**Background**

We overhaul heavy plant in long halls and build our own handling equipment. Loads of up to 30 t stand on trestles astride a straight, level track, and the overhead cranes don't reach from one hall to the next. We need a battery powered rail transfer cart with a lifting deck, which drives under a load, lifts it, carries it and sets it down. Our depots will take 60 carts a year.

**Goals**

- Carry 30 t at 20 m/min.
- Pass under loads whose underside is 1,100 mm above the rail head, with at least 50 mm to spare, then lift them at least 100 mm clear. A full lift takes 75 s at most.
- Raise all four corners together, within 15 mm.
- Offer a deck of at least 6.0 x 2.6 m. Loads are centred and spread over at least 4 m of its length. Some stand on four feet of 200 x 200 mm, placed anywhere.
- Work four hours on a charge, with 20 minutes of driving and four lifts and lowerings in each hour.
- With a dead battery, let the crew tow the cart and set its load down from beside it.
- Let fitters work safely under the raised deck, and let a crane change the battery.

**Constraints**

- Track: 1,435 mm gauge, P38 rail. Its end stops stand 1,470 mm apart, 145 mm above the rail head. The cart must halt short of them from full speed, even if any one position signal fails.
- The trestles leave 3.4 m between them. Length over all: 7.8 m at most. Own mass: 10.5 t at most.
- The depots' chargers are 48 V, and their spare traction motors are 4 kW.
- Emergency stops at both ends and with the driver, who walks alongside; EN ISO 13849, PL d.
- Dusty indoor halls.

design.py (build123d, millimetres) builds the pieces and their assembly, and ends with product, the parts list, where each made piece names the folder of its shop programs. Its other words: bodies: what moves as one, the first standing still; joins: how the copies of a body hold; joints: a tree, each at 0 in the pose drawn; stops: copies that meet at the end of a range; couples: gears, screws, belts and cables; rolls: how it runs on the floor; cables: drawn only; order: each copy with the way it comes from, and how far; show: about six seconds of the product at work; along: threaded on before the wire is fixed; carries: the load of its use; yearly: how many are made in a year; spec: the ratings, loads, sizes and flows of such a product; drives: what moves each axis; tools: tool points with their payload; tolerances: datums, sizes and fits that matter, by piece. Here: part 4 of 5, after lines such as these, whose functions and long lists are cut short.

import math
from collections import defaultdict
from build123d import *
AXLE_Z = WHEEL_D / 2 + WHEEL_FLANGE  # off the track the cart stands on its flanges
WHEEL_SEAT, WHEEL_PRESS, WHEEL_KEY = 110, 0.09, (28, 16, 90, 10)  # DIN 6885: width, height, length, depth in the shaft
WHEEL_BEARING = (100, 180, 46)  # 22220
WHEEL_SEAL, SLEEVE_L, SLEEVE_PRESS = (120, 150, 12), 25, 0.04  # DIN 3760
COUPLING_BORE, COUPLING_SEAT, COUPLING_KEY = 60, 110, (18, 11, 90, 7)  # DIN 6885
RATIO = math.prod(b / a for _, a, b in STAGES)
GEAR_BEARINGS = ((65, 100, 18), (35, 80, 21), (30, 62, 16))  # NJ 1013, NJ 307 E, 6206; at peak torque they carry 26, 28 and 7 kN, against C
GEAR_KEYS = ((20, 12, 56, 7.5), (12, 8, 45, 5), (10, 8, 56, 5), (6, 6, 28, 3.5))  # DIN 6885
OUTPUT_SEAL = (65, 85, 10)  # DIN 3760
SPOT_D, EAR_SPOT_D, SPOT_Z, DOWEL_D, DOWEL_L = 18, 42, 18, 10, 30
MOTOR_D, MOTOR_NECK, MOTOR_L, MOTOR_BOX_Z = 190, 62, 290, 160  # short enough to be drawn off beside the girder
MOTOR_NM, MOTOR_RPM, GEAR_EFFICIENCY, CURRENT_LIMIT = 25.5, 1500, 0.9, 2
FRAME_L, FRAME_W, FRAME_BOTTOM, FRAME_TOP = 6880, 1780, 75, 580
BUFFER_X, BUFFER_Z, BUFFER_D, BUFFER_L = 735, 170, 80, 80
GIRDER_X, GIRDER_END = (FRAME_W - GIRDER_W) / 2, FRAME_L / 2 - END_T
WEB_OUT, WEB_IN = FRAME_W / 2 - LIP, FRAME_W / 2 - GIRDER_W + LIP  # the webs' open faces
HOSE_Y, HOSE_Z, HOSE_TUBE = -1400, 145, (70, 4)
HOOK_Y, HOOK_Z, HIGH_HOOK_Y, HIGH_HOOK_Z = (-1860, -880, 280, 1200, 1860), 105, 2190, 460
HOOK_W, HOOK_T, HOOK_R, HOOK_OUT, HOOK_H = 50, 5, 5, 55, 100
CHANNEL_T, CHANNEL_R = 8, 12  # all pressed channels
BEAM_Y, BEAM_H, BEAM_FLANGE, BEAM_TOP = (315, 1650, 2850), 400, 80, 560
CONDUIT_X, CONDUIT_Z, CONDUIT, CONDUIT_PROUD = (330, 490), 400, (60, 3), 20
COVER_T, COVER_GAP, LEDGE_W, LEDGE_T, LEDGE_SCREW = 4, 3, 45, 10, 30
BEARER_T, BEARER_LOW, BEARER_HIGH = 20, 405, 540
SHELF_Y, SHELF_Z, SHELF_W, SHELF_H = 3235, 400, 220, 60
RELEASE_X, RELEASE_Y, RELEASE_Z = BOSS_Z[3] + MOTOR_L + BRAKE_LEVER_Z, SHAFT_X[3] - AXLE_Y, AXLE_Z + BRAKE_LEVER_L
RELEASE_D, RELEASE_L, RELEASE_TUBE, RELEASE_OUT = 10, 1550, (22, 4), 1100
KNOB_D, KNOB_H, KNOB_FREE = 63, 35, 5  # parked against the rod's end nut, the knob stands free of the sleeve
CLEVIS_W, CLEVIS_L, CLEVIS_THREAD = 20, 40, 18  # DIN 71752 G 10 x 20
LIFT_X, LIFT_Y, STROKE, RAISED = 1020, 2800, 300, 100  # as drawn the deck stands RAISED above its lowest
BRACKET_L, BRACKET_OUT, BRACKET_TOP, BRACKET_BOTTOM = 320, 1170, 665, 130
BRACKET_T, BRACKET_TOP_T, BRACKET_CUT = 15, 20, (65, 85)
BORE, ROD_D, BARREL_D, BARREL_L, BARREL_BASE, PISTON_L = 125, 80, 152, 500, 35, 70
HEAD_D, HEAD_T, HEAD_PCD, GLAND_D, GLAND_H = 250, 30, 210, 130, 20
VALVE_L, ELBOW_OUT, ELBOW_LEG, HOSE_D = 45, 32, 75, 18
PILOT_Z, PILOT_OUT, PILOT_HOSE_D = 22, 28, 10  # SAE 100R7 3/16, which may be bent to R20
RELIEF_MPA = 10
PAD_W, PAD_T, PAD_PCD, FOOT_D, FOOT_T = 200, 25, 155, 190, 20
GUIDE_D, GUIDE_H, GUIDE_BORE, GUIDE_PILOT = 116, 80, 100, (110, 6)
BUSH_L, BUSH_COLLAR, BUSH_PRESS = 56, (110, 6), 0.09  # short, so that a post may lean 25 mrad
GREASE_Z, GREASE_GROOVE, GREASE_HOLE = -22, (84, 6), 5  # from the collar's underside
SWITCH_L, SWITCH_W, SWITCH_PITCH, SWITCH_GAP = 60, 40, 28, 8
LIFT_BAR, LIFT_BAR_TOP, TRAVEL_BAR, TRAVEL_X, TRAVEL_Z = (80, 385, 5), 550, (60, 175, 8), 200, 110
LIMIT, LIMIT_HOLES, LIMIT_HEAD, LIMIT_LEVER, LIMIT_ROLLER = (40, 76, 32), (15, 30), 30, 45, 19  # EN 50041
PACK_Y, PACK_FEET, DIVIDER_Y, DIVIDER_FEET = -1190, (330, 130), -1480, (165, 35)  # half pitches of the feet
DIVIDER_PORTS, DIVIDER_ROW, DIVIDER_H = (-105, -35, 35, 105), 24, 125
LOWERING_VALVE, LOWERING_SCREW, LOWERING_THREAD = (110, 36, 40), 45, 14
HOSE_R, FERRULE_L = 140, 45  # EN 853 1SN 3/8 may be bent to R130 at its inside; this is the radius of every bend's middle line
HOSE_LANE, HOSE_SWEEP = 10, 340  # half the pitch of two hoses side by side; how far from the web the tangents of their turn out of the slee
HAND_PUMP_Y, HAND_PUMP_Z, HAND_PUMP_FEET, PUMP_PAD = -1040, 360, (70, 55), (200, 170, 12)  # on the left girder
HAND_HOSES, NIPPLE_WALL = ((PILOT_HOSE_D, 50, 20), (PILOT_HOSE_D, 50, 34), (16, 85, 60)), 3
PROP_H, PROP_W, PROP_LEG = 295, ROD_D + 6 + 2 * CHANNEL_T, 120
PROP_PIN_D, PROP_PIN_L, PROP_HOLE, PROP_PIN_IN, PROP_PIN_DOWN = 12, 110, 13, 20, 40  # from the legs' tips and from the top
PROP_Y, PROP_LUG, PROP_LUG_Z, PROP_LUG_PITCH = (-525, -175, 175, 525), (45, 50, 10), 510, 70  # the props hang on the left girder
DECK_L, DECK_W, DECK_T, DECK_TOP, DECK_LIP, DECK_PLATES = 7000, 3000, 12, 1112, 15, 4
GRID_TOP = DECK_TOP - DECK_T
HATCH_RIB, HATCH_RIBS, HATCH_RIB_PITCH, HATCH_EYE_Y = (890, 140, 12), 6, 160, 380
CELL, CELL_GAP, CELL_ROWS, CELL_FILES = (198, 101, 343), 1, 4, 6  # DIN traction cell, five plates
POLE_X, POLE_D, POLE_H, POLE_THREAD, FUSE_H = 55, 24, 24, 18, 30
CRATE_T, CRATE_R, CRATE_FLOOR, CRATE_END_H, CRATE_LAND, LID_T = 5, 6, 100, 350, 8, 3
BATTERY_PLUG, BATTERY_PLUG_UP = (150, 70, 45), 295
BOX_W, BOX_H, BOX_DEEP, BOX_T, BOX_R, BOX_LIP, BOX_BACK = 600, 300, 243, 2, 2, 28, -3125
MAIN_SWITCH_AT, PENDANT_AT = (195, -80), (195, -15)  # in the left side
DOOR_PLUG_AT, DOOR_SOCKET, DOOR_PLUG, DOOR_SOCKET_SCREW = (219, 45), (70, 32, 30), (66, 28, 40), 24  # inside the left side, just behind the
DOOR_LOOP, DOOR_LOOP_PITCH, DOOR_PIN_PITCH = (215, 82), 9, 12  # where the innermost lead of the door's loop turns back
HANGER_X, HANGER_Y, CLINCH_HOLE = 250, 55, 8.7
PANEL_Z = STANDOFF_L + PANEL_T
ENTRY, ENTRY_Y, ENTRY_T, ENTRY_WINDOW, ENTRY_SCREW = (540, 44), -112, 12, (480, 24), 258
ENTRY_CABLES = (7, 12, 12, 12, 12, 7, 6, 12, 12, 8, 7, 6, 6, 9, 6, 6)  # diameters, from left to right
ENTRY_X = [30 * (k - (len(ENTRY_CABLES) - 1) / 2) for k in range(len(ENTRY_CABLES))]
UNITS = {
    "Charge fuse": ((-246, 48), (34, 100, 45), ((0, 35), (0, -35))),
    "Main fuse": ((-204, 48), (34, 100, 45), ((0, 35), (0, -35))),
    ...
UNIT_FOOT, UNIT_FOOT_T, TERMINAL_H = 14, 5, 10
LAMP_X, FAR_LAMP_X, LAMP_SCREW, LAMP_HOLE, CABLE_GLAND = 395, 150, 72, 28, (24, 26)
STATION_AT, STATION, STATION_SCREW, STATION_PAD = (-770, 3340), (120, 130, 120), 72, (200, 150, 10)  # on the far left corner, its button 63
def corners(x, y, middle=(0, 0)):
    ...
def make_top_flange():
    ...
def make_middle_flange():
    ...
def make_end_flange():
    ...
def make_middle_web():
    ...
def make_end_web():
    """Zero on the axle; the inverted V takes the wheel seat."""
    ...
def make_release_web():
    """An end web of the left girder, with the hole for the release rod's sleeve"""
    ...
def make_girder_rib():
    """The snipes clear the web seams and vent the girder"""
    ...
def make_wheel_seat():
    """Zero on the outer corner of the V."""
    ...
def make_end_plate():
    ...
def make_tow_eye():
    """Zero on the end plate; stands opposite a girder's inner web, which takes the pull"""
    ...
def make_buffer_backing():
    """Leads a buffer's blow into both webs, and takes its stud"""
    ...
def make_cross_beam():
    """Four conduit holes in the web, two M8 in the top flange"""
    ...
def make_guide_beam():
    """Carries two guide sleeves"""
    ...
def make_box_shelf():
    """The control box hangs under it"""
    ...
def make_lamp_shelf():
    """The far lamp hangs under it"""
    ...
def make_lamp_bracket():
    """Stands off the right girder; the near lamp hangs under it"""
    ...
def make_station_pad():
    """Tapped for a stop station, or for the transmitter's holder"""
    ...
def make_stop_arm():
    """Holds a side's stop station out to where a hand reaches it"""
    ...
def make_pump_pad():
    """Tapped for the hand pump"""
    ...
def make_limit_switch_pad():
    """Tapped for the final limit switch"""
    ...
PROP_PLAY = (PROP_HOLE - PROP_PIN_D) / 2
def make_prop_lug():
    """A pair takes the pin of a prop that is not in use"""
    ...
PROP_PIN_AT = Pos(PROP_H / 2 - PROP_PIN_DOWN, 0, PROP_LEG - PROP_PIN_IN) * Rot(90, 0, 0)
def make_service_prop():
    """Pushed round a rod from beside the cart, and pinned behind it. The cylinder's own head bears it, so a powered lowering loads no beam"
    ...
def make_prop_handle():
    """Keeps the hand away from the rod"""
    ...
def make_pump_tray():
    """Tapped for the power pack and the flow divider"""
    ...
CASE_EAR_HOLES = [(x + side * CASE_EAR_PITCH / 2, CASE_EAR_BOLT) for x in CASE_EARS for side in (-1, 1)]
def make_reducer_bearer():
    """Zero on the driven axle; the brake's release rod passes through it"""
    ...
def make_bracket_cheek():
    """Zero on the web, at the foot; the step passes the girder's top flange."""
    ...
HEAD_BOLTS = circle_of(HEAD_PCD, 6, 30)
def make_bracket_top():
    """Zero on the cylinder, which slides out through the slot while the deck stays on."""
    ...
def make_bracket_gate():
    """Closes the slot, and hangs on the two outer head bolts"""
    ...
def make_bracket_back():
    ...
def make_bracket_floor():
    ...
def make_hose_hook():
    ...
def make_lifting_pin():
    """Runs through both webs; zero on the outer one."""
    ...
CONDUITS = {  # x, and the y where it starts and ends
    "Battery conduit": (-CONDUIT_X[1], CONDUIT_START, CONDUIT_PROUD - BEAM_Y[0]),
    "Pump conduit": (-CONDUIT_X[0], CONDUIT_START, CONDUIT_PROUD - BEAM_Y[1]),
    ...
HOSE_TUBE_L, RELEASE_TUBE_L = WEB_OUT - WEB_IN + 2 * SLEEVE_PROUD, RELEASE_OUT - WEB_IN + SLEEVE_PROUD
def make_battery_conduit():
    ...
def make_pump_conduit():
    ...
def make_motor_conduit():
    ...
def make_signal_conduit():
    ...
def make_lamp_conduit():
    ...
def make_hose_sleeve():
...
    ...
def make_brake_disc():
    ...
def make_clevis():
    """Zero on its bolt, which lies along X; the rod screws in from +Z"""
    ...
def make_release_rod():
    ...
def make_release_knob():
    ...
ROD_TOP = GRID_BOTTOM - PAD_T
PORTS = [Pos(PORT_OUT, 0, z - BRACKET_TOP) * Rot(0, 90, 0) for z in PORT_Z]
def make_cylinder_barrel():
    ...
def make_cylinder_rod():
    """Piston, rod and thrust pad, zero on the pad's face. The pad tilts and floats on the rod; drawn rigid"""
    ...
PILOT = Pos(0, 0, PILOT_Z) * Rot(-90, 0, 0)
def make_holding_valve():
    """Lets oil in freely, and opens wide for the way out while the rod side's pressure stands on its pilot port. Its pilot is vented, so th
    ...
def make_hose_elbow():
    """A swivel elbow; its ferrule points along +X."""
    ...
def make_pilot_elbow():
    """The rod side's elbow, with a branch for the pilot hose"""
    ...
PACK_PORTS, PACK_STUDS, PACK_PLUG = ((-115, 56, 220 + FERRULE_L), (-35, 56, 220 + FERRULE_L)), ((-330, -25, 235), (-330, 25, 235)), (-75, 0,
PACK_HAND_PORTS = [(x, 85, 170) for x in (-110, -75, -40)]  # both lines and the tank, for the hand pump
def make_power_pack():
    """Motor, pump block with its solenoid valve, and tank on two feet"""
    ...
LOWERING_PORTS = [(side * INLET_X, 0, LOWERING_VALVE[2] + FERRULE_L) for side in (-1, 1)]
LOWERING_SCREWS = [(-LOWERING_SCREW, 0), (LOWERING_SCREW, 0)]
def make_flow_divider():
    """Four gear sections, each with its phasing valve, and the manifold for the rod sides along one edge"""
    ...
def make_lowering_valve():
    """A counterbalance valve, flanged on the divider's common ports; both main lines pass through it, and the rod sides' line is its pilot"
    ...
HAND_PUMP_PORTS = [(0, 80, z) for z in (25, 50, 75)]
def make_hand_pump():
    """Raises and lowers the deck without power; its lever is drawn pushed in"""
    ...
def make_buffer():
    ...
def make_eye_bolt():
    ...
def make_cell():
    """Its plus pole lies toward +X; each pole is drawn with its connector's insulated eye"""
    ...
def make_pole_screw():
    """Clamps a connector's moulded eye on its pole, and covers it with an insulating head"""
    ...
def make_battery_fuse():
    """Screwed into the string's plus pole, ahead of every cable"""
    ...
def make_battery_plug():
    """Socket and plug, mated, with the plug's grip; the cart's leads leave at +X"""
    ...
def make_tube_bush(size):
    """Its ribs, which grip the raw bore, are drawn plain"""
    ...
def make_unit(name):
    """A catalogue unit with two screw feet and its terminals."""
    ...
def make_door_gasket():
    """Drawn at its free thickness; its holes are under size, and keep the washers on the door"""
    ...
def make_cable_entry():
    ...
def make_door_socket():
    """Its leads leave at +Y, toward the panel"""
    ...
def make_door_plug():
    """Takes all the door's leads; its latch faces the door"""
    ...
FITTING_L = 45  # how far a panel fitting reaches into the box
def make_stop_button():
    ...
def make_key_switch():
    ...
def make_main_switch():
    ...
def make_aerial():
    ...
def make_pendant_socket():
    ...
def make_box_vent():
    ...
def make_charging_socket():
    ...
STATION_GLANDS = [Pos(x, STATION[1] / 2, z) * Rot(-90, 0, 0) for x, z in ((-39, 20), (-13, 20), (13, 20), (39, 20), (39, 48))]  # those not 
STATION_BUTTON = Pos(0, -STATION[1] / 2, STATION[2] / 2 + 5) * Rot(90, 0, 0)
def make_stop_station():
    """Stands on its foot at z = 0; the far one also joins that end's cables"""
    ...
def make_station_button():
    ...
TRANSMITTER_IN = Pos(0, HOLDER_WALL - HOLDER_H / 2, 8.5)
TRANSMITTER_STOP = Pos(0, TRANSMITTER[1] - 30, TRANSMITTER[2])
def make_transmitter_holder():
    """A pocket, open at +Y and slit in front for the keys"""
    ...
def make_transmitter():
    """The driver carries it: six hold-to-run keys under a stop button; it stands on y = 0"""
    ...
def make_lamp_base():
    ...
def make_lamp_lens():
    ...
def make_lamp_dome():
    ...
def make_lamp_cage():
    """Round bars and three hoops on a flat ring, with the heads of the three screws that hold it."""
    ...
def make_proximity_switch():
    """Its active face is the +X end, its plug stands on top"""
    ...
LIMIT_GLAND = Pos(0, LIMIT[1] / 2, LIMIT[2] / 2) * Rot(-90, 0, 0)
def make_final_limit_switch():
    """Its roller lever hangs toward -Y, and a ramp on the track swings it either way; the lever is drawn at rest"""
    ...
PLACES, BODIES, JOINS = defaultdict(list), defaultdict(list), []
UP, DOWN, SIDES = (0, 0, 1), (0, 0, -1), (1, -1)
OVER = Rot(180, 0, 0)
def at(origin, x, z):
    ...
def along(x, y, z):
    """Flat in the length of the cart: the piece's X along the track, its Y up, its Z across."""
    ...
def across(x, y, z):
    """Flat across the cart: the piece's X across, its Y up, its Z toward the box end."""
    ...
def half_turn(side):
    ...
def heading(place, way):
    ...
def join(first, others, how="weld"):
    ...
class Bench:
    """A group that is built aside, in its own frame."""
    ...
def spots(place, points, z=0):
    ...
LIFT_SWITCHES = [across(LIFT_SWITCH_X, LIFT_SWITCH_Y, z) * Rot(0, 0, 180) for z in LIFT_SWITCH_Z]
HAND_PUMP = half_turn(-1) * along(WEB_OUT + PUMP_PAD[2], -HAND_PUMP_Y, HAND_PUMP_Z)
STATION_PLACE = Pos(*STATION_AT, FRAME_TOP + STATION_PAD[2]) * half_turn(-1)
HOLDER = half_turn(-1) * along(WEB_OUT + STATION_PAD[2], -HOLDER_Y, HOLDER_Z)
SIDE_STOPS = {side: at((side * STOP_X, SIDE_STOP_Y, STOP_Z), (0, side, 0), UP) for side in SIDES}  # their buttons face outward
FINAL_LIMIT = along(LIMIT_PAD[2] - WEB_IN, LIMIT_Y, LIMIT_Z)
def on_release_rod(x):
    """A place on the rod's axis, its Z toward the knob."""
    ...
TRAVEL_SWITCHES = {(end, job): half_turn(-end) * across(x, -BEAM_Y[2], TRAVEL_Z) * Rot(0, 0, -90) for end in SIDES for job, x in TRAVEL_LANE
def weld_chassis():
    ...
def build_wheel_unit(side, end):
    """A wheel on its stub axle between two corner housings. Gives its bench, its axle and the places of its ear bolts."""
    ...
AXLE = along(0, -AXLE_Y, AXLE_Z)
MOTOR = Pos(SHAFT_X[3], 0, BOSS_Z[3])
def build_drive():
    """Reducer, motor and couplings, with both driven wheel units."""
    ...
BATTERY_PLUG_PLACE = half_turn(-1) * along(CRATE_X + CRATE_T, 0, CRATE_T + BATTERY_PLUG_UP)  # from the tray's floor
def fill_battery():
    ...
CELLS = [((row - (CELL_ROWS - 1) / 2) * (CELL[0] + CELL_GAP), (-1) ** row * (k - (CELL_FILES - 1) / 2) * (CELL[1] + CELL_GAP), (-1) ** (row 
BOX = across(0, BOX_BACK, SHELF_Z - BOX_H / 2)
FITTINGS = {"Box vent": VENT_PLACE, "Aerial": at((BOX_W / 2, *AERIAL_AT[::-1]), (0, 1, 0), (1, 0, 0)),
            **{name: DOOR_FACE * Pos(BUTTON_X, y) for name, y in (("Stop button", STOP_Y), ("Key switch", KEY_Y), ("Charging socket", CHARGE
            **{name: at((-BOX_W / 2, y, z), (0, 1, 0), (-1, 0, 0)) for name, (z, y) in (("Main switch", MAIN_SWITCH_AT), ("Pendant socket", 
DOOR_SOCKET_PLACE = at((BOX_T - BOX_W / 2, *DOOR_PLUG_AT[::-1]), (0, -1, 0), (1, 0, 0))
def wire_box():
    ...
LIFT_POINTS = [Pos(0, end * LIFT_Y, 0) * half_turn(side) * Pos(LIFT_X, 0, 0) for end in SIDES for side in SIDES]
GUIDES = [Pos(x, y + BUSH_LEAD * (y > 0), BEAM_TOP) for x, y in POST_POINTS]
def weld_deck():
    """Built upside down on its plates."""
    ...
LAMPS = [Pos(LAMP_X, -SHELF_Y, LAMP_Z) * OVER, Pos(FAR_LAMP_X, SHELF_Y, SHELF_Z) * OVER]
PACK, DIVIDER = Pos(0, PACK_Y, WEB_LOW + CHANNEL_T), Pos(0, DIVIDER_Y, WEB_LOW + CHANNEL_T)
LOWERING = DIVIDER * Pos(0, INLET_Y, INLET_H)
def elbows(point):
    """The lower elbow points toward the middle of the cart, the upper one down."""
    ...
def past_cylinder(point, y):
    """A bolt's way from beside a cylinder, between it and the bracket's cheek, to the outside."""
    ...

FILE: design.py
def build_cart():
    cart = Bench("cart")
    cart.take(weld_chassis())
    for name, (x, first, last) in CONDUITS.items():
        for y, way in ((first, -1), (last, 1)):
            cart.screws("Conduit bush", [at((x, y, CONDUIT_Z), (1, 0, 0), (0, way, 0))], BEAM_FLANGE + 20, [f"{name}-1"], then=[(0, 0, 300)])
    for k, side in enumerate(SIDES, 1):
        for way in SIDES:
            place = at((side * (GIRDER_X + way * HOSE_TUBE_L / 2), HOSE_Y, HOSE_Z), (0, 1, 0), (side * way, 0, 0))
            cart.screws("Sleeve bush", [place], 200, [f"Hose sleeve-{k}"], then=[(0, 0, 600)])
    drive, bolts = build_drive()
    cart.take(drive, DOWN, 520)
    cart.screws("M20 washer", spots(AXLE, CASE_EAR_HOLES, BEARER_T), 40)
    cart.screws("Reducer bolt", spots(AXLE, CASE_EAR_HOLES, BEARER_T + WASHERS[20][2]), 80)
    cart.screws("Reducer nut", [place * OVER for place in spots(AXLE, CASE_EAR_HOLES, -SPOT_Z)], 40)
    for side in SIDES:
        unit, _, ears = build_wheel_unit(side, 1)
        cart.take(unit, DOWN, 480)
        bolts += ears
    cart.screws("M20 washer", bolts, 20)
    cart.screws("Housing bolt", [place * Pos(0, 0, WASHERS[20][2]) for place in bolts], 75)
    clevis, left = on_release_rod(RELEASE_X), (-1, 0, 0)
    cart.put("Clevis", clevis, left, 40)
    for piece, turn in (("Clevis bolt", 90), ("M10 lock nut", -90)):
        cart.screws(piece, [clevis * Rot(0, turn, 0) * Pos(0, 0, CLEVIS_W / 2)], 45)
    cart.screws("Jam nut", [clevis * Pos(0, 0, CLEVIS_L)], 40)
    cart.put("Release rod", clevis * Pos(0, 0, CLEVIS_L - CLEVIS_THREAD + RELEASE_L), left, RELEASE_L)
    for piece, out in (("Release knob", KNOB_FREE), ("M10 lock nut", KNOB_FREE + KNOB_H)):
        cart.screws(piece, [on_release_rod(-RELEASE_OUT - out)], 70)

    for piece, place, feet in (("Power pack", PACK, PACK_FEET), ("Flow divider", DIVIDER, DIVIDER_FEET)):
        cart.put(piece, place, UP, 600)
        cart.screws("M8 bolt", spots(place, corners(*feet), 6), 25)
    cart.put("Lowering valve", LOWERING, UP, 600)
    cart.screws("Valve screw", spots(LOWERING, LOWERING_SCREWS, LOWERING_VALVE[2]), 60)
    cart.put("Hand pump", HAND_PUMP, (-1, 0, 0), 100)
    cart.screws("M8 bolt", spots(HAND_PUMP, corners(*HAND_PUMP_FEET), 6), 25)
    for point in LIFT_POINTS:
        head = point * Pos(0, 0, BRACKET_TOP)
        cart.unit([("Cylinder barrel", head, "chassis"), ("Cylinder rod", point * Pos(0, 0, ROD_TOP), "deck")], heading(point, (1, 0, 0)), 350)
        cart.put("Bracket gate", head * Pos(0, 0, -BRACKET_TOP_T), heading(point, (1, 0, 0)), 200)
        for x, y in HEAD_BOLTS:
            for piece, under in (("M16 washer", 0), ("Head bolt", WASHERS[16][2])):
                cart.screws(piece, [head * Pos(x, y, -BRACKET_TOP_T - under) * OVER], 100, then=past_cylinder(point, y))
        cart.screws("M16 nut", spots(head, HEAD_BOLTS, HEAD_T), 35)
        cart.screws("Holding valve", [head * PORTS[0]], 60)
        for piece, place in zip(("Hose elbow", "Pilot elbow"), elbows(point)):
            cart.screws(piece, [place], 60)
    for k, place in enumerate(GUIDES, 1):
        guide, y = Bench(f"guide {k}", place), place.position.Y
        sleeve = guide.put("Guide sleeve", Pos())
        guide.put("Guide bush" if y < 0 else "Slotted bush", Pos(0, 0, GUIDE_H), UP, BUSH_L + 15, [sleeve], "press")
        guide.screws("Grease nipple", [at((side * GUIDE_D / 2, 0, GUIDE_H + GREASE_Z), (0, y, 0), (side, 0, 0)) for side in SIDES], 20)
        cart.take(guide, UP, 50)
    for k, y in enumerate(PROP_Y, 1):
        prop = Bench(f"prop {k}", at((-WEB_OUT - PROP_LEG, y, PROP_LUG_Z - 2 * PROP_PLAY - PROP_PIN_AT.position.X), UP, (1, 0, 0)))
        strut = prop.put("Service prop", Pos())
        prop.put("Prop handle", OVER, DOWN, 50, [strut])
        cart.take(prop, (-1, 0, 0), 150)
        pin = cart.put("Prop pin", at((-WEB_OUT - PROP_PIN_IN, y + PROP_W / 2, PROP_LUG_Z - PROP_PLAY), (1, 0, 0), (0, 1, 0)), (0, 1, 0), PROP_PIN_L + 10, [f"Prop lug-{2 * k - n}" for n in (0, 1)], "rests")
        join(strut, [pin], "linked")

    for place in [*LIFT_SWITCHES[::-1], *TRAVEL_SWITCHES.values()]:
        cart.put("Proximity switch", place, DOWN, 500)
        if place in LIFT_SWITCHES:
            cart.screws("Nut plate", [place * OVER * Pos(0, 0, LIFT_BAR[2])], 30, then=[(0, 0, 450)])
        cart.screws("Switch screw", spots(place, SWITCH_SCREWS, SWITCH_W - 10), 60, then=[(0, 0, -550)])
    cart.screws("Final limit switch", [FINAL_LIMIT], 50, then=[(0, 0, 550)])
    cart.screws("Switch screw", spots(FINAL_LIMIT, corners(*LIMIT_HOLES), LIMIT[2]), 60, then=[(0, 0, 550)])
    cart.take(wire_box(), DOWN, 400)
    cart.screws("Hanger screw", spots(Pos(0, -SHELF_Y, SHELF_Z + CHANNEL_T), corners(HANGER_X, HANGER_Y)), 25)
    for place in LAMPS:
        cart.unit([(piece, place, "chassis") for piece in ("Lamp base", "Lamp lens", "Lamp dome", "Lamp cage")], DOWN, 400)
        cart.screws("Hanger screw", spots(place, [(-LAMP_SCREW, 0), (LAMP_SCREW, 0)], 8), 25)
    for place in (STATION_PLACE, *SIDE_STOPS.values()):
        cart.unit([("Stop station", place, "chassis"), ("Station button", place * STATION_BUTTON, "chassis")], UP, 100)
        cart.screws("Hanger screw", spots(place, [(-STATION_SCREW, 0), (STATION_SCREW, 0)], 8), 25)
    holder = cart.put("Transmitter holder", HOLDER, left, 100)
    cart.screws("Hanger screw", spots(HOLDER, [(-STATION_SCREW, 0), (STATION_SCREW, 0)], 8), 25)
    handset, _ = cart.unit([("Transmitter", HOLDER * TRANSMITTER_IN, "chassis"), ("Transmitter stop", HOLDER * TRANSMITTER_IN * TRANSMITTER_STOP, "chassis")], UP, 300)
    join(handset, [holder], "rests")
    for end in SIDES:
        cover = half_turn(end) * Pos(0, BEAM_Y[2], BEAM_TOP)
        cart.put("End cover", cover, UP, 100)
        cart.screws("M8 bolt", spots(cover, COVER_SCREWS, COVER_T), 25)
        cart.screws("Buffer", [half_turn(-end) * across(x, -FRAME_L / 2, BUFFER_Z) for x in (-BUFFER_X, BUFFER_X)], 50)

    cart.take(weld_deck(), UP, 650)
    for point in LIFT_POINTS:
        for x, y in PAD_BOLTS:
            cart.screws("Pad bolt", [point * Pos(x, y, ROD_TOP - FOOT_T) * OVER], 50, body="deck", then=past_cylinder(point, y))
    # The loose guide sleeves have found their posts. They are centred on them with feelers, and only now bolted, by a fitter who stands in the empty battery bay.
    for place in GUIDES:
        for x, y in PAD_BOLTS:
            cart.screws("Guide bolt", [place * Pos(x, y, FOOT_T)], 55, then=[(x, 0, 0), (0, -place.position.Y, 0), (0, 0, DECK_TOP - BEAM_TOP)])
        for piece, under in (("M16 washer", 0), ("M16 nut", WASHERS[16][2])):
            cart.screws(piece, [spot * OVER for spot in spots(place, PAD_BOLTS, -CHANNEL_T - under)], 30)
    cart.take(fill_battery(), UP, DECK_TOP)
    cart.put("Battery lid", Pos(0, 0, BEAM_TOP + CRATE_T) * Rot(0, 0, 90), UP, 600)
    cart.screws("M8 bolt", spots(Pos(), CRATE_SCREWS, BEAM_TOP + CRATE_T + LID_T), 25)
    hatch = Bench("hatch", Pos(0, 0, GRID_TOP), "deck")
    plate = hatch.put("Hatch", Pos())
    for k in range(HATCH_RIBS):
        hatch.put("Hatch rib", along((k - (HATCH_RIBS - 1) / 2) * HATCH_RIB_PITCH - HATCH_RIB[2] / 2, 0, -HATCH_RIB[1] / 2), DOWN, 160, [plate])
    cart.take(hatch, UP, 200)
    cart.screws("Hatch screw", spots(Pos(), HATCH_SCREWS, DECK_TOP), 30, body="deck")
    cart.screws("Hatch plug", spots(Pos(), HATCH_EYES, DECK_TOP), 30, body="deck")
    return cart.steps


ORDER = build_cart()


# ================================================================ cables and hoses
def lead(d, points, finish="black rubber", radius=0):
    """A cable along straight runs joined by arcs; two bends share the run between them by what each needs."""
    points = [Vector(p) for p in points]
    runs = [b - a for a, b in zip(points, points[1:])]
    ways = [run.normalized() for run in runs]
    halves = [0, *(math.radians(a.get_angle(b)) / 2 for a, b in zip(ways, ways[1:])), 0]
    needs = [max(radius, 3.2 * d) * math.tan(half) for half in halves]
    shares = [min(1, (run.length - 1) / max(a + b, 1)) for run, a, b in zip(runs, needs, needs[1:])]
    through = [(points[0], ways[0])]
    for k in range(1, len(points) - 1):
        reach, before, after = needs[k] * min(shares[k - 1], shares[k]), ways[k - 1], ways[k]
        crown = [(points[k] + (after - before).normalized() * reach * math.tan(halves[k] / 2), (before + after).normalized())] if reach > 50 else []
        through += [(points[k] - before * reach, before), *crown, (points[k] + after * reach, after)] if reach > 1 else [(points[k], after)]
    through.append((points[-1], ways[-1]))
    return {"d": d, "finish": finish, "through": [["chassis", [round(v, 1) for v in p], [round(v, 3) for v in way]] for p, way in through]}


def point(place, *offset):
    return (place * Pos(*offset)).position


def drop(name, k, level):
    """From a level in front of the panel onto terminal k of a unit, or onto a stud at the back of the main switch."""
    if name == "Main switch":
        return [point(BOX * FITTINGS[name], 14 * k - 7, 0, -FITTING_L - z) for z in (50, 0)]
    (x, y), size, terminals = UNITS[name]
    return [point(BOX, x + terminals[k][0], y + terminals[k][1], z) for z in (level, PANEL_Z + size[2] + TERMINAL_H)]


def from_box(k, name, terminal, level):
    """From a terminal out through grommet k of the entry plate."""
    return drop(name, terminal, level)[::-1] + [point(BOX, ENTRY_X[k], ENTRY_Y, z) for z in (level, -60)]


def conduit_run(name, dx, dz, past=60):
    x, first, last = CONDUITS[name]
    return [(x + dx, y, CONDUIT_Z + dz) for y in (first - 55, last + past)]


def onto(end, level):
    return [(end.X, end.Y, level), end]


def behind(name, reach=25):
    return [point(BOX * FITTINGS[name], 0, 0, -FITTING_L - z) for z in (0, reach)]


def lay_cables():
    red, black, grey = "red rubber", "black rubber", "grey plastic"
    pole = lambda cell, sign: Vector(cell[0] - sign * cell[2] * POLE_X, cell[1], CRATE_FLOOR + CRATE_T + CELL[2] + POLE_H)
    eye = lambda top, way: [top + Vector(0, 0, -9) + Vector(way).normalized() * out for out in (50, POLE_D / 2)]
    above, cables = BEAM_TOP - 12, []
    for a, b in zip(CELLS, CELLS[1:]):
        plus, minus = pole(a, 1), pole(b, -1)
        if (minus - plus).length < CELL[0]:
            cables.append(lead(12, [eye(plus, minus - plus)[1], eye(minus, plus - minus)[1]]))
        else:
            cables.append(lead(12, eye(plus, (1, -1))[::-1] + eye(minus, (-1, -1))))

    pin = lambda end, k, *outs: [point(Pos(0, 0, CRATE_FLOOR) * BATTERY_PLUG_PLACE, end * (BATTERY_PLUG[0] / 2 + out), 30 * k - 15, 25) for out in outs]
    for k, finish, out, rest in ((0, red, 95, onto(pole(CELLS[-1], 1) + Vector(0, 0, FUSE_H), above)), (1, black, 60, [(-CELL[0], -80, above), *eye(pole(CELLS[0], -1), (1, 1))])):
        start, bend = pin(-1, k, 0, out)
        cables.append(lead(12, [start, *onto(bend, above)[::-1], *rest], finish))

    gland = lambda k: [point(AXLE * MOTOR, MOTOR_GLAND_AT[0] - back, MOTOR_GLAND_AT[1], MOTOR_BOX_Z + MOTOR_GLANDS[k]) for back in (60, 0)]
    plug = lambda place, out: [point(place, 0, 0, SWITCH_W + 5 + z) for z in (out, 0)]
    lamp, far_lamp = (point(place, 0, 0, -CABLE_GLAND[1]) for place in LAMPS)
    shelf_over, girder_over = SHELF_Z + SHELF_H + 35, FRAME_TOP + 8

    def to_station(k, y, z):
        """From the far bay up onto the left girder, and along it into gland k."""
        near, end = (point(STATION_PLACE * STATION_GLANDS[k], 0, 0, CABLE_GLAND[1] + out) for out in (50, 0))
        return [(-CONDUIT_X[1], y, z), (-CONDUIT_X[1], y, girder_over), (end.X, y, girder_over), (end.X, near.Y - 100, girder_over), near, end]

    def to_pack(dx, dz, end, level):
        """Out of the pump conduit, and over the divider's hoses."""
        return conduit_run("Pump conduit", dx, dz) + [(dx - CONDUIT_X[0], DIVIDER_Y, level)] + onto(point(PACK, *end), level)

    # for each grommet from left to right: unit and terminal in the box, level there, and the way on from behind the box
    outside = [
        ("Terminal strip", 0, 196, grey, [point(FINAL_LIMIT * LIMIT_GLAND, 0, y, CABLE_GLAND[1] + z) for y, z in ((-80, 40), (0, 40), (0, 0))]),
        ("Main switch", 0, 110, red, conduit_run("Battery conduit", -7, -7) + pin(1, 0, 70, 0)),
        ("Motor controller", 1, 180, black, conduit_run("Battery conduit", 7, 7) + pin(1, 1, 70, 0)),
        ("Pump contactor", 1, 160, red, to_pack(-7, -10, PACK_STUDS[1], 455)),
        ("Motor controller", 1, 165, black, to_pack(7, -10, PACK_STUDS[0], 435)),
        ("Relay module", 2, 105, grey, to_pack(18, 4, PACK_PLUG, 455)),
        ("Relay module", 4, 100, grey, plug(TRAVEL_SWITCHES[-1, "slow"], 60)),
        ("Motor controller", 2, 140, red, conduit_run("Motor conduit", -10, -8) + gland(0)),
        ("Motor controller", 3, 140, black, conduit_run("Motor conduit", 4, -10) + gland(1)),
        ("Motor controller", 5, 140, grey, conduit_run("Motor conduit", 4, 6) + gland(2)),
        ("Motor controller", 5, 155, grey, conduit_run("Motor conduit", 14, 2) + gland(3)),
        ("Relay module", 0, 110, grey, conduit_run("Signal conduit", 8, -15, 40) + plug(LIFT_SWITCHES[0], 50)),
        ("Relay module", 1, 122, grey, conduit_run("Signal conduit", 8, -5, 40) + plug(LIFT_SWITCHES[1], 50)),
        ("Terminal strip", 5, 105, grey, conduit_run("Signal conduit", -8, -12) + [(CONDUIT_X[0], BEAM_Y[2] - 15, shelf_over)] + to_station(0, BEAM_Y[2] - 15, shelf_over)),
        ("Terminal strip", 7, 95, grey, plug(TRAVEL_SWITCHES[-1, "stop"], 60)),
        ("Terminal strip", 8, 95, grey, [(LAMP_X, BOX_BACK + 60, lamp.Z + 50)] + onto(lamp, lamp.Z + 50)),
    ]
    cables += [lead(ENTRY_CABLES[k], from_box(k, name, terminal, level) + rest, finish) for k, (name, terminal, level, finish, rest) in enumerate(outside)]
    for k, dz, rest in (
        (1, 12, [(-CONDUIT_X[0], SHELF_Y - 200, shelf_over)] + onto(far_lamp, shelf_over)),
        (2, 0, plug(TRAVEL_SWITCHES[1, "slow"], 80)),
        (3, -12, plug(TRAVEL_SWITCHES[1, "stop"], 80)),
    ):
        mouth, past = conduit_run("Lamp conduit", 0, dz)
        cables.append(lead(6, to_station(k, mouth[1] + dz, mouth[2])[::-1] + [past] + rest, grey))
    # The side stations are looped into the far one's stop channels: one lead follows the left girder, the other runs straight across over the guide beam.
    into = lambda place, k, out=0: point(place * STATION_GLANDS[k], 0, 0, CABLE_GLAND[1] + out)
    start, after, end = into(STATION_PLACE, 4), into(STATION_PLACE, 4, 50), into(SIDE_STOPS[-1], 0)
    lane = start.X - 26
    cables.append(lead(6, [start, after, (lane, after.Y - 150, girder_over), (lane, end.Y, girder_over), end], grey))
    cables.append(lead(6, [into(SIDE_STOPS[-1], 2), into(SIDE_STOPS[1], 1)], grey))

    for d, finish, level, start, end in (
        (12, red, MAIN_SWITCH_AT[0], ("Main switch", 0), ("Charge fuse", 1)),
        (12, red, MAIN_SWITCH_AT[0], ("Main switch", 1), ("Main fuse", 1)),
        (4, red, 95, ("Main fuse", 0), ("Control fuse", 0)),
        (12, red, 152, ("Main fuse", 0), ("Line contactor", 0)),
        (12, red, 152, ("Line contactor", 1), ("Motor controller", 0)),
        (12, red, 180, ("Line contactor", 1), ("Pump contactor", 0)),
        (4, red, 208, ("Control fuse", 1), ("Converter", 0)),
        (4, black, 112, ("Motor controller", 1), ("Converter", 0)),
        (5, grey, 90, ("Converter", 1), ("Terminal strip", 6)),
        (7, grey, 152, ("Terminal strip", 0), ("Relay module", 6)),
        (6, grey, 122, ("Terminal strip", 0), ("Safety relay", 3)),
        (6, grey, 128, ("Radio receiver", 0), ("Safety relay", 2)),
        (5, grey, 132, ("Safety relay", 1), ("Line contactor", 2)),
        (5, grey, 132, ("Safety relay", 0), ("Relay module", 5)),
        (5, grey, 138, ("Relay module", 3), ("Pump contactor", 2)),
        (6, grey, 120, ("Relay module", 6), ("Motor controller", 4)),
        (6, grey, 94, ("Radio receiver", 0), ("Terminal strip", 8)),
    ):
        cables.append(lead(d, drop(*start, level)[::-1] + drop(*end, level), finish))
    for d, finish, fitting, reach, level, end in ((4, black, "Aerial", 40, 120, ("Radio receiver", 1)), (6, grey, "Pendant socket", 30, 145, ("Terminal strip", 3))):
        cables.append(lead(d, behind(fitting, reach) + drop(*end, level), finish))

    # The door's leads leave their fittings to the right, and come back in a loop to the plug on the left: the door comes 370 off before one is taut.
    for k, (d, finish, fitting, terminal, level, end) in enumerate((
        (5, grey, "Stop button", (9.5, 0), 172, ("Terminal strip", 2)),
        (5, grey, "Key switch", (9.5, 0), 180, ("Terminal strip", 4)),
        (8, black, "Charging socket", (11.5, 9), 166, ("Motor controller", 1)),
        (4, grey, "Charging socket", (14.5, 0), 187, ("Terminal strip", 1)),
        (8, red, "Charging socket", (11.5, -9), 110, ("Charge fuse", 0)),
    )):
        depth, pole_x = DOOR_PLUG_AT[0], (2 - k) * DOOR_PIN_PITCH
        start, (turn_x, turn_y) = point(FITTINGS[fitting], *terminal), (size + k * DOOR_LOOP_PITCH for size in DOOR_LOOP)
        loop = [point(BOX, x, y, depth) for x, y in ((start.X, start.Y), (turn_x, start.Y), (turn_x, turn_y), (-BOX_W / 6, turn_y))]
        cables.append(lead(d, loop + [point(BOX * DOOR_SOCKET_PLACE, pole_x, 0, DOOR_SOCKET[2] + DOOR_PLUG[2] + out) for out in (30, 0)], finish))
        tail = [point(BOX * DOOR_SOCKET_PLACE, pole_x, y, DOOR_SOCKET[2] / 2) for y in (DOOR_SOCKET[1] / 2, min(depth - level, 60))]
        cables.append(lead(d, tail + drop(*end, level), finish))
    return cables


def lay_hoses():
    hoses, hook_x = [], WEB_OUT + HOOK_OUT / 2
    low, high = (z + HOOK_T + HOSE_D / 2 + lift for z, lift in ((HOOK_Z, 0.5), (HIGH_HOOK_Z, 3)))
    for port, inlet in zip(PACK_PORTS, LOWERING_PORTS):
        a, b = point(PACK, *port), point(LOWERING, *inlet)
        crown = a.Z + HOSE_R + 30
        hoses.append(lead(HOSE_D, onto(a, crown)[::-1] + onto(b, crown), radius=HOSE_R))
    for port, outlet, (d, radius, over) in zip(PACK_HAND_PORTS, HAND_PUMP_PORTS, HAND_HOSES):
        a, b, crown = point(PACK, *port), point(HAND_PUMP, *outlet), FRAME_TOP + over
        knee = Vector(a.X, max(b.Y, a.Y + radius + 2), a.Z)
        hoses.append(lead(d, [a, *onto(knee, crown)[::-1], *onto(b, crown)], radius=radius))
    for place in LIFT_POINTS:
        side, end = (math.copysign(1, v) for v in tuple(place.position)[:2])
        head = place * Pos(0, 0, BRACKET_TOP)
        lower, upper = ([point(head * port * PILOT, 0, 0, PILOT_OUT + out) for out in (0, 45)] for port in PORTS)
        hoses.append(lead(PILOT_HOSE_D, upper + lower[::-1]))
        hooks = sorted((y for y in HOOK_Y if end * (y - HOSE_Y) > 0), key=lambda y: end * y)
        for k, elbow in enumerate(elbows(place)):
            # Near hoses lie over far ones in the sleeve; outside, each pair sweeps out and back, and lies side by side in the hooks.
            row, near = 1 - 2 * k, end < 0
            port, lane = point(DIVIDER, side * DIVIDER_PORTS[3 - near], row * DIVIDER_ROW, DIVIDER_H), -HOSE_LANE * row * end
            x, y, z = side * (hook_x + lane), HOSE_Y + HOSE_LANE * row, HOSE_Z - HOSE_LANE * end
            arch, sweep_x = port.Z + HOSE_R + 30 * (1 + near), WEB_OUT + HOSE_SWEEP + 2.4 * lane
            run = [port, (port.X, port.Y, arch), (side * (332 + 18 * near), y - 20 + 4 * row, arch), (side * (470 + 24 * near), y, z), (side * sweep_x, y, z), (x, y + end * (sweep_x - side * x), low)]
            for hook, after in zip(hooks, hooks[1:]):
                run += [(x, hook + end * 80, low), (x + side * 8, (hook + after) / 2, low - 16), (x, after - end * 80, low)]
            run += [(x, hooks[-1] + end * 85, low), (x, end * (HIGH_HOOK_Y - 92), high), (x, end * (HIGH_HOOK_Y + 75 + 45 * (lane < 0)), high)]
            run += [(side * (BRACKET_OUT + 45), end * (LIFT_Y - 220), 345)] if k else []
            hoses.append(lead(HOSE_D, run + [point(elbow, ELBOW_LEG + reach, 0, ELBOW_OUT) for reach in (HOSE_R + 25 if k else 105, 0)], radius=HOSE_R))
    return hoses


CABLES = lay_cables() + lay_hoses()


def copies(name, piece):
    return [place * piece for place in PLACES[name]]

if __name__ == "__main__":
    assembly = Compound(children=[
        *copies("Top flange", make_top_flange()),  # Top flange
        *copies("Outer middle web", make_middle_web()),  # Outer middle web
        *copies("Inner middle web", make_middle_web()),  # Inner middle web
        *copies("Outer end web", make_end_web()),  # Outer end web
        *copies("Inner end web", make_end_web()),  # Inner end web
        *copies("Outer release web", make_release_web()),  # Outer release web
        *copies("Inner release web", make_release_web()),  # Inner release web
        *copies("Release sleeve", make_release_sleeve()),  # Release sleeve
        *copies("Girder rib", make_girder_rib()),  # Girder rib
        *copies("Middle flange", make_middle_flange()),  # Middle flange
        *copies("End flange", make_end_flange()),  # End flange
        *copies("Wheel seat", make_wheel_seat()),  # Wheel seat
        *copies("Hose sleeve", make_hose_sleeve()),  # Hose sleeve
        *copies("Lifting pin", make_lifting_pin()),  # Lifting pin
        *copies("Bracket cheek", make_bracket_cheek()),  # Bracket cheek
        *copies("Bracket back", make_bracket_back()),  # Bracket back
        *copies("Bracket floor", make_bracket_floor()),  # Bracket floor
        *copies("Bracket top", make_bracket_top()),  # Bracket top
        *copies("Bracket gate", make_bracket_gate()),  # Bracket gate
        *copies("Hose hook", make_hose_hook()),  # Hose hook
        *copies("Cross beam", make_cross_beam()),  # Cross beam
        *copies("Guide beam", make_guide_beam()),  # Guide beam
        *copies("Box shelf", make_box_shelf()),  # Box shelf
        *copies("Lamp shelf", make_lamp_shelf()),  # Lamp shelf
        *copies("Lamp bracket", make_lamp_bracket()),  # Lamp bracket
        *copies("Station pad", make_station_pad()),  # Station pad
        *copies("Stop arm", make_stop_arm()),  # Stop arm
        *copies("Pump pad", make_pump_pad()),  # Pump pad
        *copies("Holder pad", make_station_pad()),  # Holder pad
        *copies("Limit switch pad", make_limit_switch_pad()),  # Limit switch pad
        *copies("Prop lug", make_prop_lug()),  # Prop lug
        *copies("Service prop", make_service_prop()),  # Service prop
        *copies("Prop handle", make_prop_handle()),  # Prop handle
        *copies("Pump tray", make_pump_tray()),  # Pump tray
        *copies("Reducer bearer", make_reducer_bearer()),  # Reducer bearer
        *copies("Lift switch bar", make_lift_switch_bar()),  # Lift switch bar
        *copies("Nut plate", make_nut_plate()),  # Nut plate
        *copies("Travel switch bar", make_travel_switch_bar()),  # Travel switch bar
        *copies("Battery conduit", make_battery_conduit()),  # Battery conduit
        *copies("Pump conduit", make_pump_conduit()),  # Pump conduit
        *copies("Motor conduit", make_motor_conduit()),  # Motor conduit
        *copies("Signal conduit", make_signal_conduit()),  # Signal conduit
        *copies("Lamp conduit", make_lamp_conduit()),  # Lamp conduit
        *copies("End plate", make_end_plate()),  # End plate
        *copies("Tow eye", make_tow_eye()),  # Tow eye
        *copies("Buffer backing", make_buffer_backing()),  # Buffer backing
        *copies("Cover ledge", make_cover_ledge()),  # Cover ledge
        *copies("End cover", make_end_cover()),  # End cover
        *copies("Wheel", make_wheel()),  # Wheel
        *copies("Drive axle", make_drive_axle()),  # Drive axle
        *copies("Idle axle", make_idle_axle()),  # Idle axle
        *copies("Bearing housing", make_bearing_housing()),  # Bearing housing
        *copies("Blind cap", make_blind_cap()),  # Blind cap
        *copies("Seal cap", make_seal_cap()),  # Seal cap
        *copies("Coupling cap", make_coupling_cap()),  # Coupling cap
        *copies("Seal sleeve", make_seal_sleeve()),  # Seal sleeve
        *copies("Keeper plate", make_keeper_plate()),  # Keeper plate
        *copies("Seat shim", make_seat_shim()),  # Seat shim
        *copies("Motor case half", make_motor_case_half()),  # Motor case half
        *copies("Bearer case half", make_bearer_case_half()),  # Bearer case half
        *copies("Output shaft", make_output_shaft()),  # Output shaft
        *copies("Second shaft", make_second_shaft()),  # Second shaft
        *copies("First shaft", make_first_shaft()),  # First shaft
        *copies("Output wheel", make_output_wheel()),  # Output wheel
        *copies("Second wheel", make_second_wheel()),  # Second wheel
        *copies("First wheel", make_first_wheel()),  # First wheel
        *copies("Motor pinion", make_motor_pinion()),  # Motor pinion
        *copies("Output spacer", make_output_spacer()),  # Output spacer
        *copies("Second spacer", make_second_spacer()),  # Second spacer
        *copies("First spacer", make_first_spacer()),  # First spacer
        *copies("Pinion washer", make_pinion_washer()),  # Pinion washer
        *copies("Deck plate", make_deck_plate()),  # Deck plate
        *copies("Middle deck plate", make_middle_deck_plate()),  # Middle deck plate
        *copies("Hatch", make_hatch()),  # Hatch
        *copies("Hatch rib", make_hatch_rib()),  # Hatch rib
        *copies("Hatch joist", make_hatch_joist()),  # Hatch joist
        *copies("Hatch trimmer", make_hatch_trimmer()),  # Hatch trimmer
        *copies("Hatch ledge", make_hatch_ledge()),  # Hatch ledge
        *copies("Main beam", make_main_beam()),  # Main beam
        *copies("Main beam stub", make_main_beam_stub()),  # Main beam stub
        *copies("Main beam cap", make_main_beam_cap()),  # Main beam cap
        *copies("Post beam", make_post_beam()),  # Post beam
        *copies("Post beam gusset", make_post_beam_gusset()),  # Post beam gusset
        *copies("Deck joist", make_deck_joist()),  # Deck joist
        *copies("Deck rib", make_deck_rib()),  # Deck rib
        *copies("Side edge", make_side_edge()),  # Side edge
        *copies("End edge", make_end_edge()),  # End edge
        *copies("Deck pad", make_deck_pad()),  # Deck pad
        *copies("Eye pad", make_eye_pad()),  # Eye pad
        *copies("Switch flag", make_switch_flag()),  # Switch flag
        *copies("Guide post", make_guide_post()),  # Guide post
        *copies("Post socket", make_post_socket()),  # Post socket
        *copies("Post shim", make_post_shim()),  # Post shim
        *copies("Guide sleeve", make_guide_sleeve()),  # Guide sleeve
        *copies("Guide bush", make_guide_bush()),  # Guide bush
        *copies("Slotted bush", make_slotted_bush()),  # Slotted bush
        *copies("Battery tray", make_battery_tray()),  # Battery tray
        *copies("Battery tray end", make_battery_tray_end()),  # Battery tray end
        *copies("Battery lid", make_battery_lid()),  # Battery lid
        *copies("Box shell", make_box_shell()),  # Box shell
        *copies("Box roof", make_box_roof()),  # Box roof
        *copies("Switch side", make_switch_side()),  # Switch side
        *copies("Socket side", make_socket_side()),  # Socket side
        *copies("Box door", make_box_door()),  # Box door
        *copies("Mounting panel", make_mounting_panel()),  # Mounting panel
        *copies("Cap bolt", make_bolt(10, 90)),  # Cap bolt
        *copies("Motor bolt", make_bolt(10, 30)),  # Motor bolt
        *copies("M8 bolt", make_bolt(8, 16)),  # M8 bolt
        *copies("Pinion bolt", make_bolt(8, 20)),  # Pinion bolt
        *copies("Pad bolt", make_bolt(16, 40)),  # Pad bolt
        *copies("Socket bolt", make_bolt(16, 45)),  # Socket bolt
        *copies("Clevis bolt", make_bolt(10, 35)),  # Clevis bolt
        *copies("Guide bolt", make_bolt(16, 50)),  # Guide bolt
        *copies("Head bolt", make_bolt(16, 70)),  # Head bolt
        *copies("Housing bolt", make_bolt(20, 70)),  # Housing bolt
        *copies("M16 nut", make_nut(16, 24, 14.8)),  # M16 nut
        *copies("Reducer bolt", make_bolt(20, 70)),  # Reducer bolt
        *copies("Reducer nut", make_lock_nut(20, 30, 18)),  # Reducer nut
        *copies("M10 lock nut", make_lock_nut(10, 16, 8.4)),  # M10 lock nut
        *copies("Jam nut", make_nut(10, 16, 8.4)),  # Jam nut
        *copies("M20 washer", make_washer(20)),  # M20 washer
        *copies("M16 washer", make_washer(16)),  # M16 washer
        *copies("Door washer", make_washer(6)),  # Door washer
        *copies("Prop pin", make_prop_pin()),  # Prop pin
        *copies("Case screw", make_cap_screw(10, 35)),  # Case screw
        *copies("Post screw", make_cap_screw(12, 30)),  # Post screw
        *copies("M6 screw", make_cap_screw(6, 20)),  # M6 screw
        *copies("Valve screw", make_cap_screw(6, 50)),  # Valve screw
        *copies("Hanger screw", make_cap_screw(6, 16)),  # Hanger screw
        *copies("Unit screw", make_cap_screw(5, 10)),  # Unit screw
        *copies("Switch screw", make_cap_screw(5, 40)),  # Switch screw
        *copies("Door screw", make_door_screw()),  # Door screw
        *copies("Clinch nut", make_clinch_nut()),  # Clinch nut
        *copies("Standoff", make_standoff()),  # Standoff
        *copies("Dowel", make_dowel()),  # Dowel
        *copies("O-ring", make_o_ring()),  # O-ring
        *copies("Wheel key", make_key(WHEEL_KEY)),  # Wheel key
        *copies("Coupling key", make_key(COUPLING_KEY)),  # Coupling key
        *copies("Output wheel key", make_key(GEAR_KEYS[0])),  # Output wheel key
        *copies("Second wheel key", make_key(GEAR_KEYS[1])),  # Second wheel key
        *copies("First wheel key", make_key(GEAR_KEYS[2])),  # First wheel key
        *copies("Pinion key", make_key(GEAR_KEYS[3])),  # Pinion key
        *copies("Keeper screw", make_keeper_screw()),  # Keeper screw
        *copies("Hatch screw", make_hatch_screw()),  # Hatch screw
        *copies("Hatch plug", make_hatch_plug()),  # Hatch plug
        *copies("Wheel bearing inner ring", make_inner_ring(WHEEL_BEARING)),  # Wheel bearing inner ring
        *copies("Wheel bearing outer ring", make_outer_ring(WHEEL_BEARING)),  # Wheel bearing outer ring
        *copies("Output bearing inner ring", make_inner_ring(GEAR_BEARINGS[0])),  # Output bearing inner ring
        *copies("Output bearing outer ring", make_outer_ring(GEAR_BEARINGS[0])),  # Output bearing outer ring
        *copies("Second bearing inner ring", make_inner_ring(GEAR_BEARINGS[1])),  # Second bearing inner ring
        *copies("Second bearing outer ring", make_outer_ring(GEAR_BEARINGS[1])),  # Second bearing outer ring
        *copies("First bearing inner ring", make_inner_ring(GEAR_BEARINGS[2])),  # First bearing inner ring
        *copies("First bearing outer ring", make_outer_ring(GEAR_BEARINGS[2])),  # First bearing outer ring
        *copies("Wheel seal", make_lip_seal(WHEEL_SEAL)),  # Wheel seal
        *copies("Output seal", make_lip_seal(OUTPUT_SEAL)),  # Output seal
        *copies("Grease nipple", make_grease_nipple()),  # Grease nipple
        *copies("Oil plug", make_oil_plug(False)),  # Oil plug
        *copies("Breather plug", make_oil_plug(True)),  # Breather plug
        *copies("Gear coupling", make_coupling()),  # Gear coupling
        *copies("Motor frame", make_motor_frame()),  # Motor frame
        *copies("Motor armature", make_motor_armature()),  # Motor armature
        *copies("Brake magnet", make_brake_magnet()),  # Brake magnet
        *copies("Brake disc", make_brake_disc()),  # Brake disc
        *copies("Clevis", make_clevis()),  # Clevis
        *copies("Release rod", make_release_rod()),  # Release rod
        *copies("Release knob", make_release_knob()),  # Release knob
        *copies("Cylinder barrel", make_cylinder_barrel()),  # Cylinder barrel
        *copies("Cylinder rod", make_cylinder_rod()),  # Cylinder rod
        *copies("Holding valve", make_holding_valve()),  # Holding valve
        *copies("Hose elbow", make_hose_elbow()),  # Hose elbow
        *copies("Pilot elbow", make_pilot_elbow()),  # Pilot elbow
        *copies("Power pack", make_power_pack()),  # Power pack
        *copies("Flow divider", make_flow_divider()),  # Flow divider
        *copies("Lowering valve", make_lowering_valve()),  # Lowering valve
        *copies("Hand pump", make_hand_pump()),  # Hand pump
        *copies("Buffer", make_buffer()),  # Buffer
        *copies("Eye bolt", make_eye_bolt()),  # Eye bolt
        *copies("Cell", make_cell()),  # Cell
        *copies("Pole screw", make_pole_screw()),  # Pole screw
        *copies("Battery fuse", make_battery_fuse()),  # Battery fuse
        *copies("Battery plug", make_battery_plug()),  # Battery plug
        *copies("Conduit bush", make_tube_bush(CONDUIT)),  # Conduit bush
        *copies("Sleeve bush", make_tube_bush(HOSE_TUBE)),  # Sleeve bush
        *copies("Main switch", make_main_switch()),  # Main switch
        *copies("Main fuse", make_unit("Main fuse")),  # Main fuse
        *copies("Charge fuse", make_unit("Charge fuse")),  # Charge fuse
        *copies("Control fuse", make_unit("Control fuse")),  # Control fuse
        *copies("Pump contactor", make_unit("Pump contactor")),  # Pump contactor
        *copies("Line contactor", make_unit("Line contactor")),  # Line contactor
        *copies("Motor controller", make_unit("Motor controller")),  # Motor controller
        *copies("Converter", make_unit("Converter")),  # Converter
        *copies("Radio receiver", make_unit("Radio receiver")),  # Radio receiver
        *copies("Relay module", make_unit("Relay module")),  # Relay module
        *copies("Safety relay", make_unit("Safety relay")),  # Safety relay
        *copies("Terminal strip", make_unit("Terminal strip")),  # Terminal strip
        *copies("Cable entry", make_cable_entry()),  # Cable entry
        *copies("Door gasket", make_door_gasket()),  # Door gasket
        *copies("Door socket", make_door_socket()),  # Door socket
        *copies("Door plug", make_door_plug()),  # Door plug
        *copies("Stop button", make_stop_button()),  # Stop button
        *copies("Key switch", make_key_switch()),  # Key switch
        *copies("Aerial", make_aerial()),  # Aerial
        *copies("Pendant socket", make_pendant_socket()),  # Pendant socket
        *copies("Charging socket", make_charging_socket()),  # Charging socket
        *copies("Box vent", make_box_vent()),  # Box vent
        *copies("Panel nut", make_nut(22, 27, 5)),  # Panel nut
        *copies("Socket nut", make_nut(32, 39, 6)),  # Socket nut
        *copies("Stop station", make_stop_station()),  # Stop station
        *copies("Station button", make_station_button()),  # Station button
        *copies("Transmitter holder", make_transmitter_holder()),  # Transmitter holder
        *copies("Transmitter", make_transmitter()),  # Transmitter
        *copies("Transmitter stop", make_station_button()),  # Transmitter stop
        *copies("Lamp base", make_lamp_base()),  # Lamp base
        *copies("Lamp lens", make_lamp_lens()),  # Lamp lens
        *copies("Lamp dome", make_lamp_dome()),  # Lamp dome
        *copies("Lamp cage", make_lamp_cage()),  # Lamp cage
        *copies("Proximity switch", make_proximity_switch()),  # Proximity switch
        *copies("Final limit switch", make_final_limit_switch()),  # Final limit switch
    ])

S235, S355, DC01, C45 = "mild steel S235", "structural steel S355", "steel DC01", "steel C45"
CRMO, GEAR_STEEL = "alloy steel 42CrMo4", "case-hardening steel 16MnCr5"
YELLOW, BLUE, GREY, DARK, WHITE, RED = "#f5d40a paint", "#1445b0 paint", "#85888d paint", "#34383c paint", "#ecebe6 paint", "#c81414 paint"
MOTOR_NAME = "DC traction motor 48 V 4 kW 1500 rpm with spring-applied brake 24 V 40 N m and monitored hand release"
CYLINDER_NAME = "hydraulic cylinder 125/80 x 300, double acting, head flange, spherical thrust pad that floats 5 mm each way"
LAMP_NAME = "warning lamp with sounder 24 V 8 W, in dome and cage"
STATION_NAME = "emergency stop button station 24 V with terminals"
TRANSMITTER_NAME = "hand-held radio transmitter 433 MHz, six keys and a latching stop button"
DOOR_PLUG_NAME = "keyed, touch-proof plug connector with latch, 2 x 80 A and 12 x 10 A"
PAYLOAD_KG = 30000
AXLE_NM = round(MOTOR_NM * RATIO * GEAR_EFFICIENCY, -1)
LIFT_N = round(4 * math.pi / 4 * BORE**2 * RELIEF_MPA, -4)


def made(folder, material, finish):
    return {"folder": folder, "material": material, "finish": finish}


def bought(name, finish, grams, **more):
    return {"bought": name, "finish": finish, "grams": grams, **more}


def key_of(key):
    return {"bought": "parallel key DIN 6885 A {} x {} x {}".format(*key), "finish": "steel", "material": C45}


def male(d, pitch, length):
    return {"male": True, "d": d, "pitch": pitch, "from": [0, 0, 0], "to": [0, 0, -length]}


def female(d, pitch, start, end):
    return {"male": False, "d": d, "pitch": pitch, "from": list(start), "to": list(end)}


def spindle(name, body, x, y):
    return {"name": name, "type": "hinge", "on": "chassis", "moves": body, "at": [x, y, AXLE_Z], "axis": [-1, 0, 0]}


product = {
    "name": "Battery powered rail transfer cart, 30 t, with lifting deck",
    "yearly": 60,
    "pieces": {
        "Top flange": made("top_flange", S235, GREY),
        "Outer middle web": made("middle_web", S235, YELLOW),
        "Inner middle web": made("middle_web", S235, DARK),
        "Outer end web": made("end_web", S235, YELLOW),
        "Inner end web": made("end_web", S235, DARK),
        "Outer release web": made("release_web", S235, YELLOW),
        "Inner release web": made("release_web", S235, DARK),
        "Release sleeve": made("release_sleeve", S235, YELLOW),
        "Girder rib": made("girder_rib", S235, DARK),
        "Middle flange": made("middle_flange", S235, YELLOW),
        "End flange": made("end_flange", S235, YELLOW),
        "Wheel seat": made("wheel_seat", S235, YELLOW),
        "Hose sleeve": made("hose_sleeve", S235, YELLOW),
        "Lifting pin": made("lifting_pin", S355, YELLOW),
        "Bracket cheek": made("bracket_cheek", S235, YELLOW),
        "Bracket back": made("bracket_back", S235, DARK),
        "Bracket floor": made("bracket_floor", S235, YELLOW),
        "Bracket top": made("bracket_top", S235, YELLOW),
        "Bracket gate": made("bracket_gate", S235, YELLOW),
        "Hose hook": made("hose_hook", S235, YELLOW),
        "Cross beam": made("cross_beam", S235, DARK),
        "Guide beam": made("guide_beam", S235, DARK),
        "Box shelf": made("box_shelf", S235, DARK),
        "Lamp shelf": made("lamp_shelf", S235, DARK),
        "Lamp bracket": made("lamp_bracket", S235, DARK),
        "Station pad": made("station_pad", S235, GREY),
        "Stop arm": made("stop_arm", S235, YELLOW),
        "Pump pad": made("pump_pad", S235, YELLOW),
        "Holder pad": made("station_pad", S235, YELLOW),
        "Limit switch pad": made("limit_switch_pad", S235, DARK),
        "Prop lug": made("prop_lug", S235, YELLOW),
        "Service prop": made("service_prop", S235, RED),
        "Prop handle": made("prop_handle", S235, RED),
        "Pump tray": made("pump_tray", S235, DARK),
        "Reducer bearer": made("reducer_bearer", S235, DARK),
        "Lift switch bar": made("lift_switch_bar", S235, DARK),
        "Nut plate": made("nut_plate", S235, "zinc steel"),
        "Travel switch bar": made("travel_switch_bar", S235, DARK),
        "Battery conduit": made("battery_conduit", S235, DARK),
        "Pump conduit": made("pump_conduit", S235, DARK),
        "Motor conduit": made("motor_conduit", S235, DARK),
        "Signal conduit": made("signal_conduit", S235, DARK),
        "Lamp conduit": made("lamp_conduit", S235, DARK),
        "End plate": made("end_plate", S235, YELLOW),
        "Tow eye": made("tow_eye", S235, YELLOW),
        "Buffer backing": made("buffer_backing", S235, DARK),
        "Cover ledge": made("cover_ledge", S235, DARK),
        "End cover": made("end_cover", S235, DARK),
        "Wheel": made("wheel", CRMO, "steel"),
        "Drive axle": made("drive_axle", CRMO, "steel"),
        "Idle axle": made("idle_axle", CRMO, "steel"),
        "Bearing housing": made("bearing_housing", "ductile iron", DARK),
        "Blind cap": made("blind_cap", S235, DARK),
        "Seal cap": made("seal_cap", S235, DARK),
        "Coupling cap": made("coupling_cap", S235, DARK),
        "Seal sleeve": made("seal_sleeve", CRMO, "steel"),
        "Keeper plate": made("keeper_plate", S235, "steel"),
        "Seat shim": made("seat_shim", "stainless steel 304", "steel"),
        "Motor case half": made("motor_case_half", "cast iron", GREY),
        "Bearer case half": made("bearer_case_half", "cast iron", GREY),
        "Output shaft": made("output_shaft", CRMO, "steel"),
        "Second shaft": made("second_shaft", GEAR_STEEL, "steel"),
        "First shaft": made("first_shaft", GEAR_STEEL, "steel"),
        "Output wheel": made("output_wheel", GEAR_STEEL, "steel"),
        "Second wheel": made("second_wheel", GEAR_STEEL, "steel"),
        "First wheel": made("first_wheel", GEAR_STEEL, "steel"),
        "Motor pinion": made("motor_pinion", GEAR_STEEL, "steel"),
        "Output spacer": made("output_spacer", C45, "steel"),
        "Second spacer": made("second_spacer", C45, "steel"),
        "First spacer": made("first_spacer", C45, "steel"),
        "Pinion washer": made("pinion_washer", C45, "steel"),
        "Deck plate": made("deck_plate", S235, BLUE),
        "Middle deck plate": made("middle_deck_plate", S235, BLUE),
        "Hatch": made("hatch", S235, BLUE),
        "Hatch rib": made("hatch_rib", S235, BLUE),
        "Hatch joist": made("hatch_joist", S235, BLUE),
        "Hatch trimmer": made("hatch_trimmer", S235, BLUE),
        "Hatch ledge": made("hatch_ledge", S235, BLUE),
        "Main beam": made("main_beam", S355, BLUE),
        "Main beam stub": made("main_beam_stub", S355, BLUE),
        "Main beam cap": made("main_beam_cap", S235, BLUE),
        "Post beam": made("post_beam", S355, BLUE),
        "Post beam gusset": made("post_beam_gusset", S235, BLUE),
        "Deck joist": made("deck_joist", S235, BLUE),
        "Deck rib": made("deck_rib", S235, BLUE),
        "Side edge": made("side_edge", S235, BLUE),
        "End edge": made("end_edge", S235, BLUE),
        "Deck pad": made("deck_pad", S235, BLUE),
        "Eye pad": made("eye_pad", S235, BLUE),
        "Switch flag": made("switch_flag", S235, DARK),
        "Guide post": made("guide_post", CRMO, "chrome"),
        "Post socket": made("post_socket", S355, DARK),
        "Post shim": made("post_shim", "stainless steel 304", "steel"),
        "Guide sleeve": made("guide_sleeve", S355, DARK),
        "Guide bush": made("guide_bush", "phosphor bronze", "bronze"),
        "Slotted bush": made("slotted_bush", "phosphor bronze", "bronze"),
        "Battery tray": made("battery_tray", S235, DARK),
        "Battery tray end": made("battery_tray_end", S235, DARK),
        "Battery lid": made("battery_lid", S235, DARK),
        "Box shell": made("box_shell", DC01, WHITE),
        "Box roof": made("box_roof", DC01, WHITE),
        "Switch side": made("switch_side", DC01, WHITE),
        "Socket side": made("socket_side", DC01, WHITE),
        "Box door": made("box_door", DC01, WHITE),
        "Mounting panel": made("mounting_panel", S235, "zinc steel"),
        "Cap bolt": {"bought": "ISO4017 M10x90"},
        "Motor bolt": {"bought": "ISO4017 M10x30"},
        "M8 bolt": {"bought": "ISO4017 M8x16"},
        "Pinion bolt": {"bought": "ISO4017 M8x20"},
        "Pad bolt": {"bought": "ISO4017 M16x40"},
        "Socket bolt": {"bought": "ISO4017 M16x45"},
        "Clevis bolt": {"bought": "ISO4017 M10x35"},
        "Guide bolt": {"bought": "ISO4017 M16x50"},
        "Head bolt": {"bought": "ISO4017 M16x70", "finish": "blackened steel"},
        "Housing bolt": {"bought": "ISO4017 M20x70"},
        "M16 nut": {"bought": "ISO4032 M16", "finish": "blackened steel"},
        "Reducer bolt": {"bought": "ISO4017 M20x70"},
        "Reducer nut": {"bought": "ISO7040 M20"},
        "M10 lock nut": {"bought": "ISO7040 M10"},
        "Jam nut": {"bought": "ISO4032 M10"},
        "M20 washer": {"bought": "ISO7089 M20"},
        "M16 washer": {"bought": "ISO7089 M16"},
        "Door washer": {"bought": "ISO7089 M6"},
        "Prop pin": bought("ball lock pin 12 x 110", "steel", 140),
        "Case screw": {"bought": "ISO4762 M10x35"},
        "Post screw": {"bought": "ISO4762 M12x30"},
        "M6 screw": {"bought": "ISO4762 M6x20"},
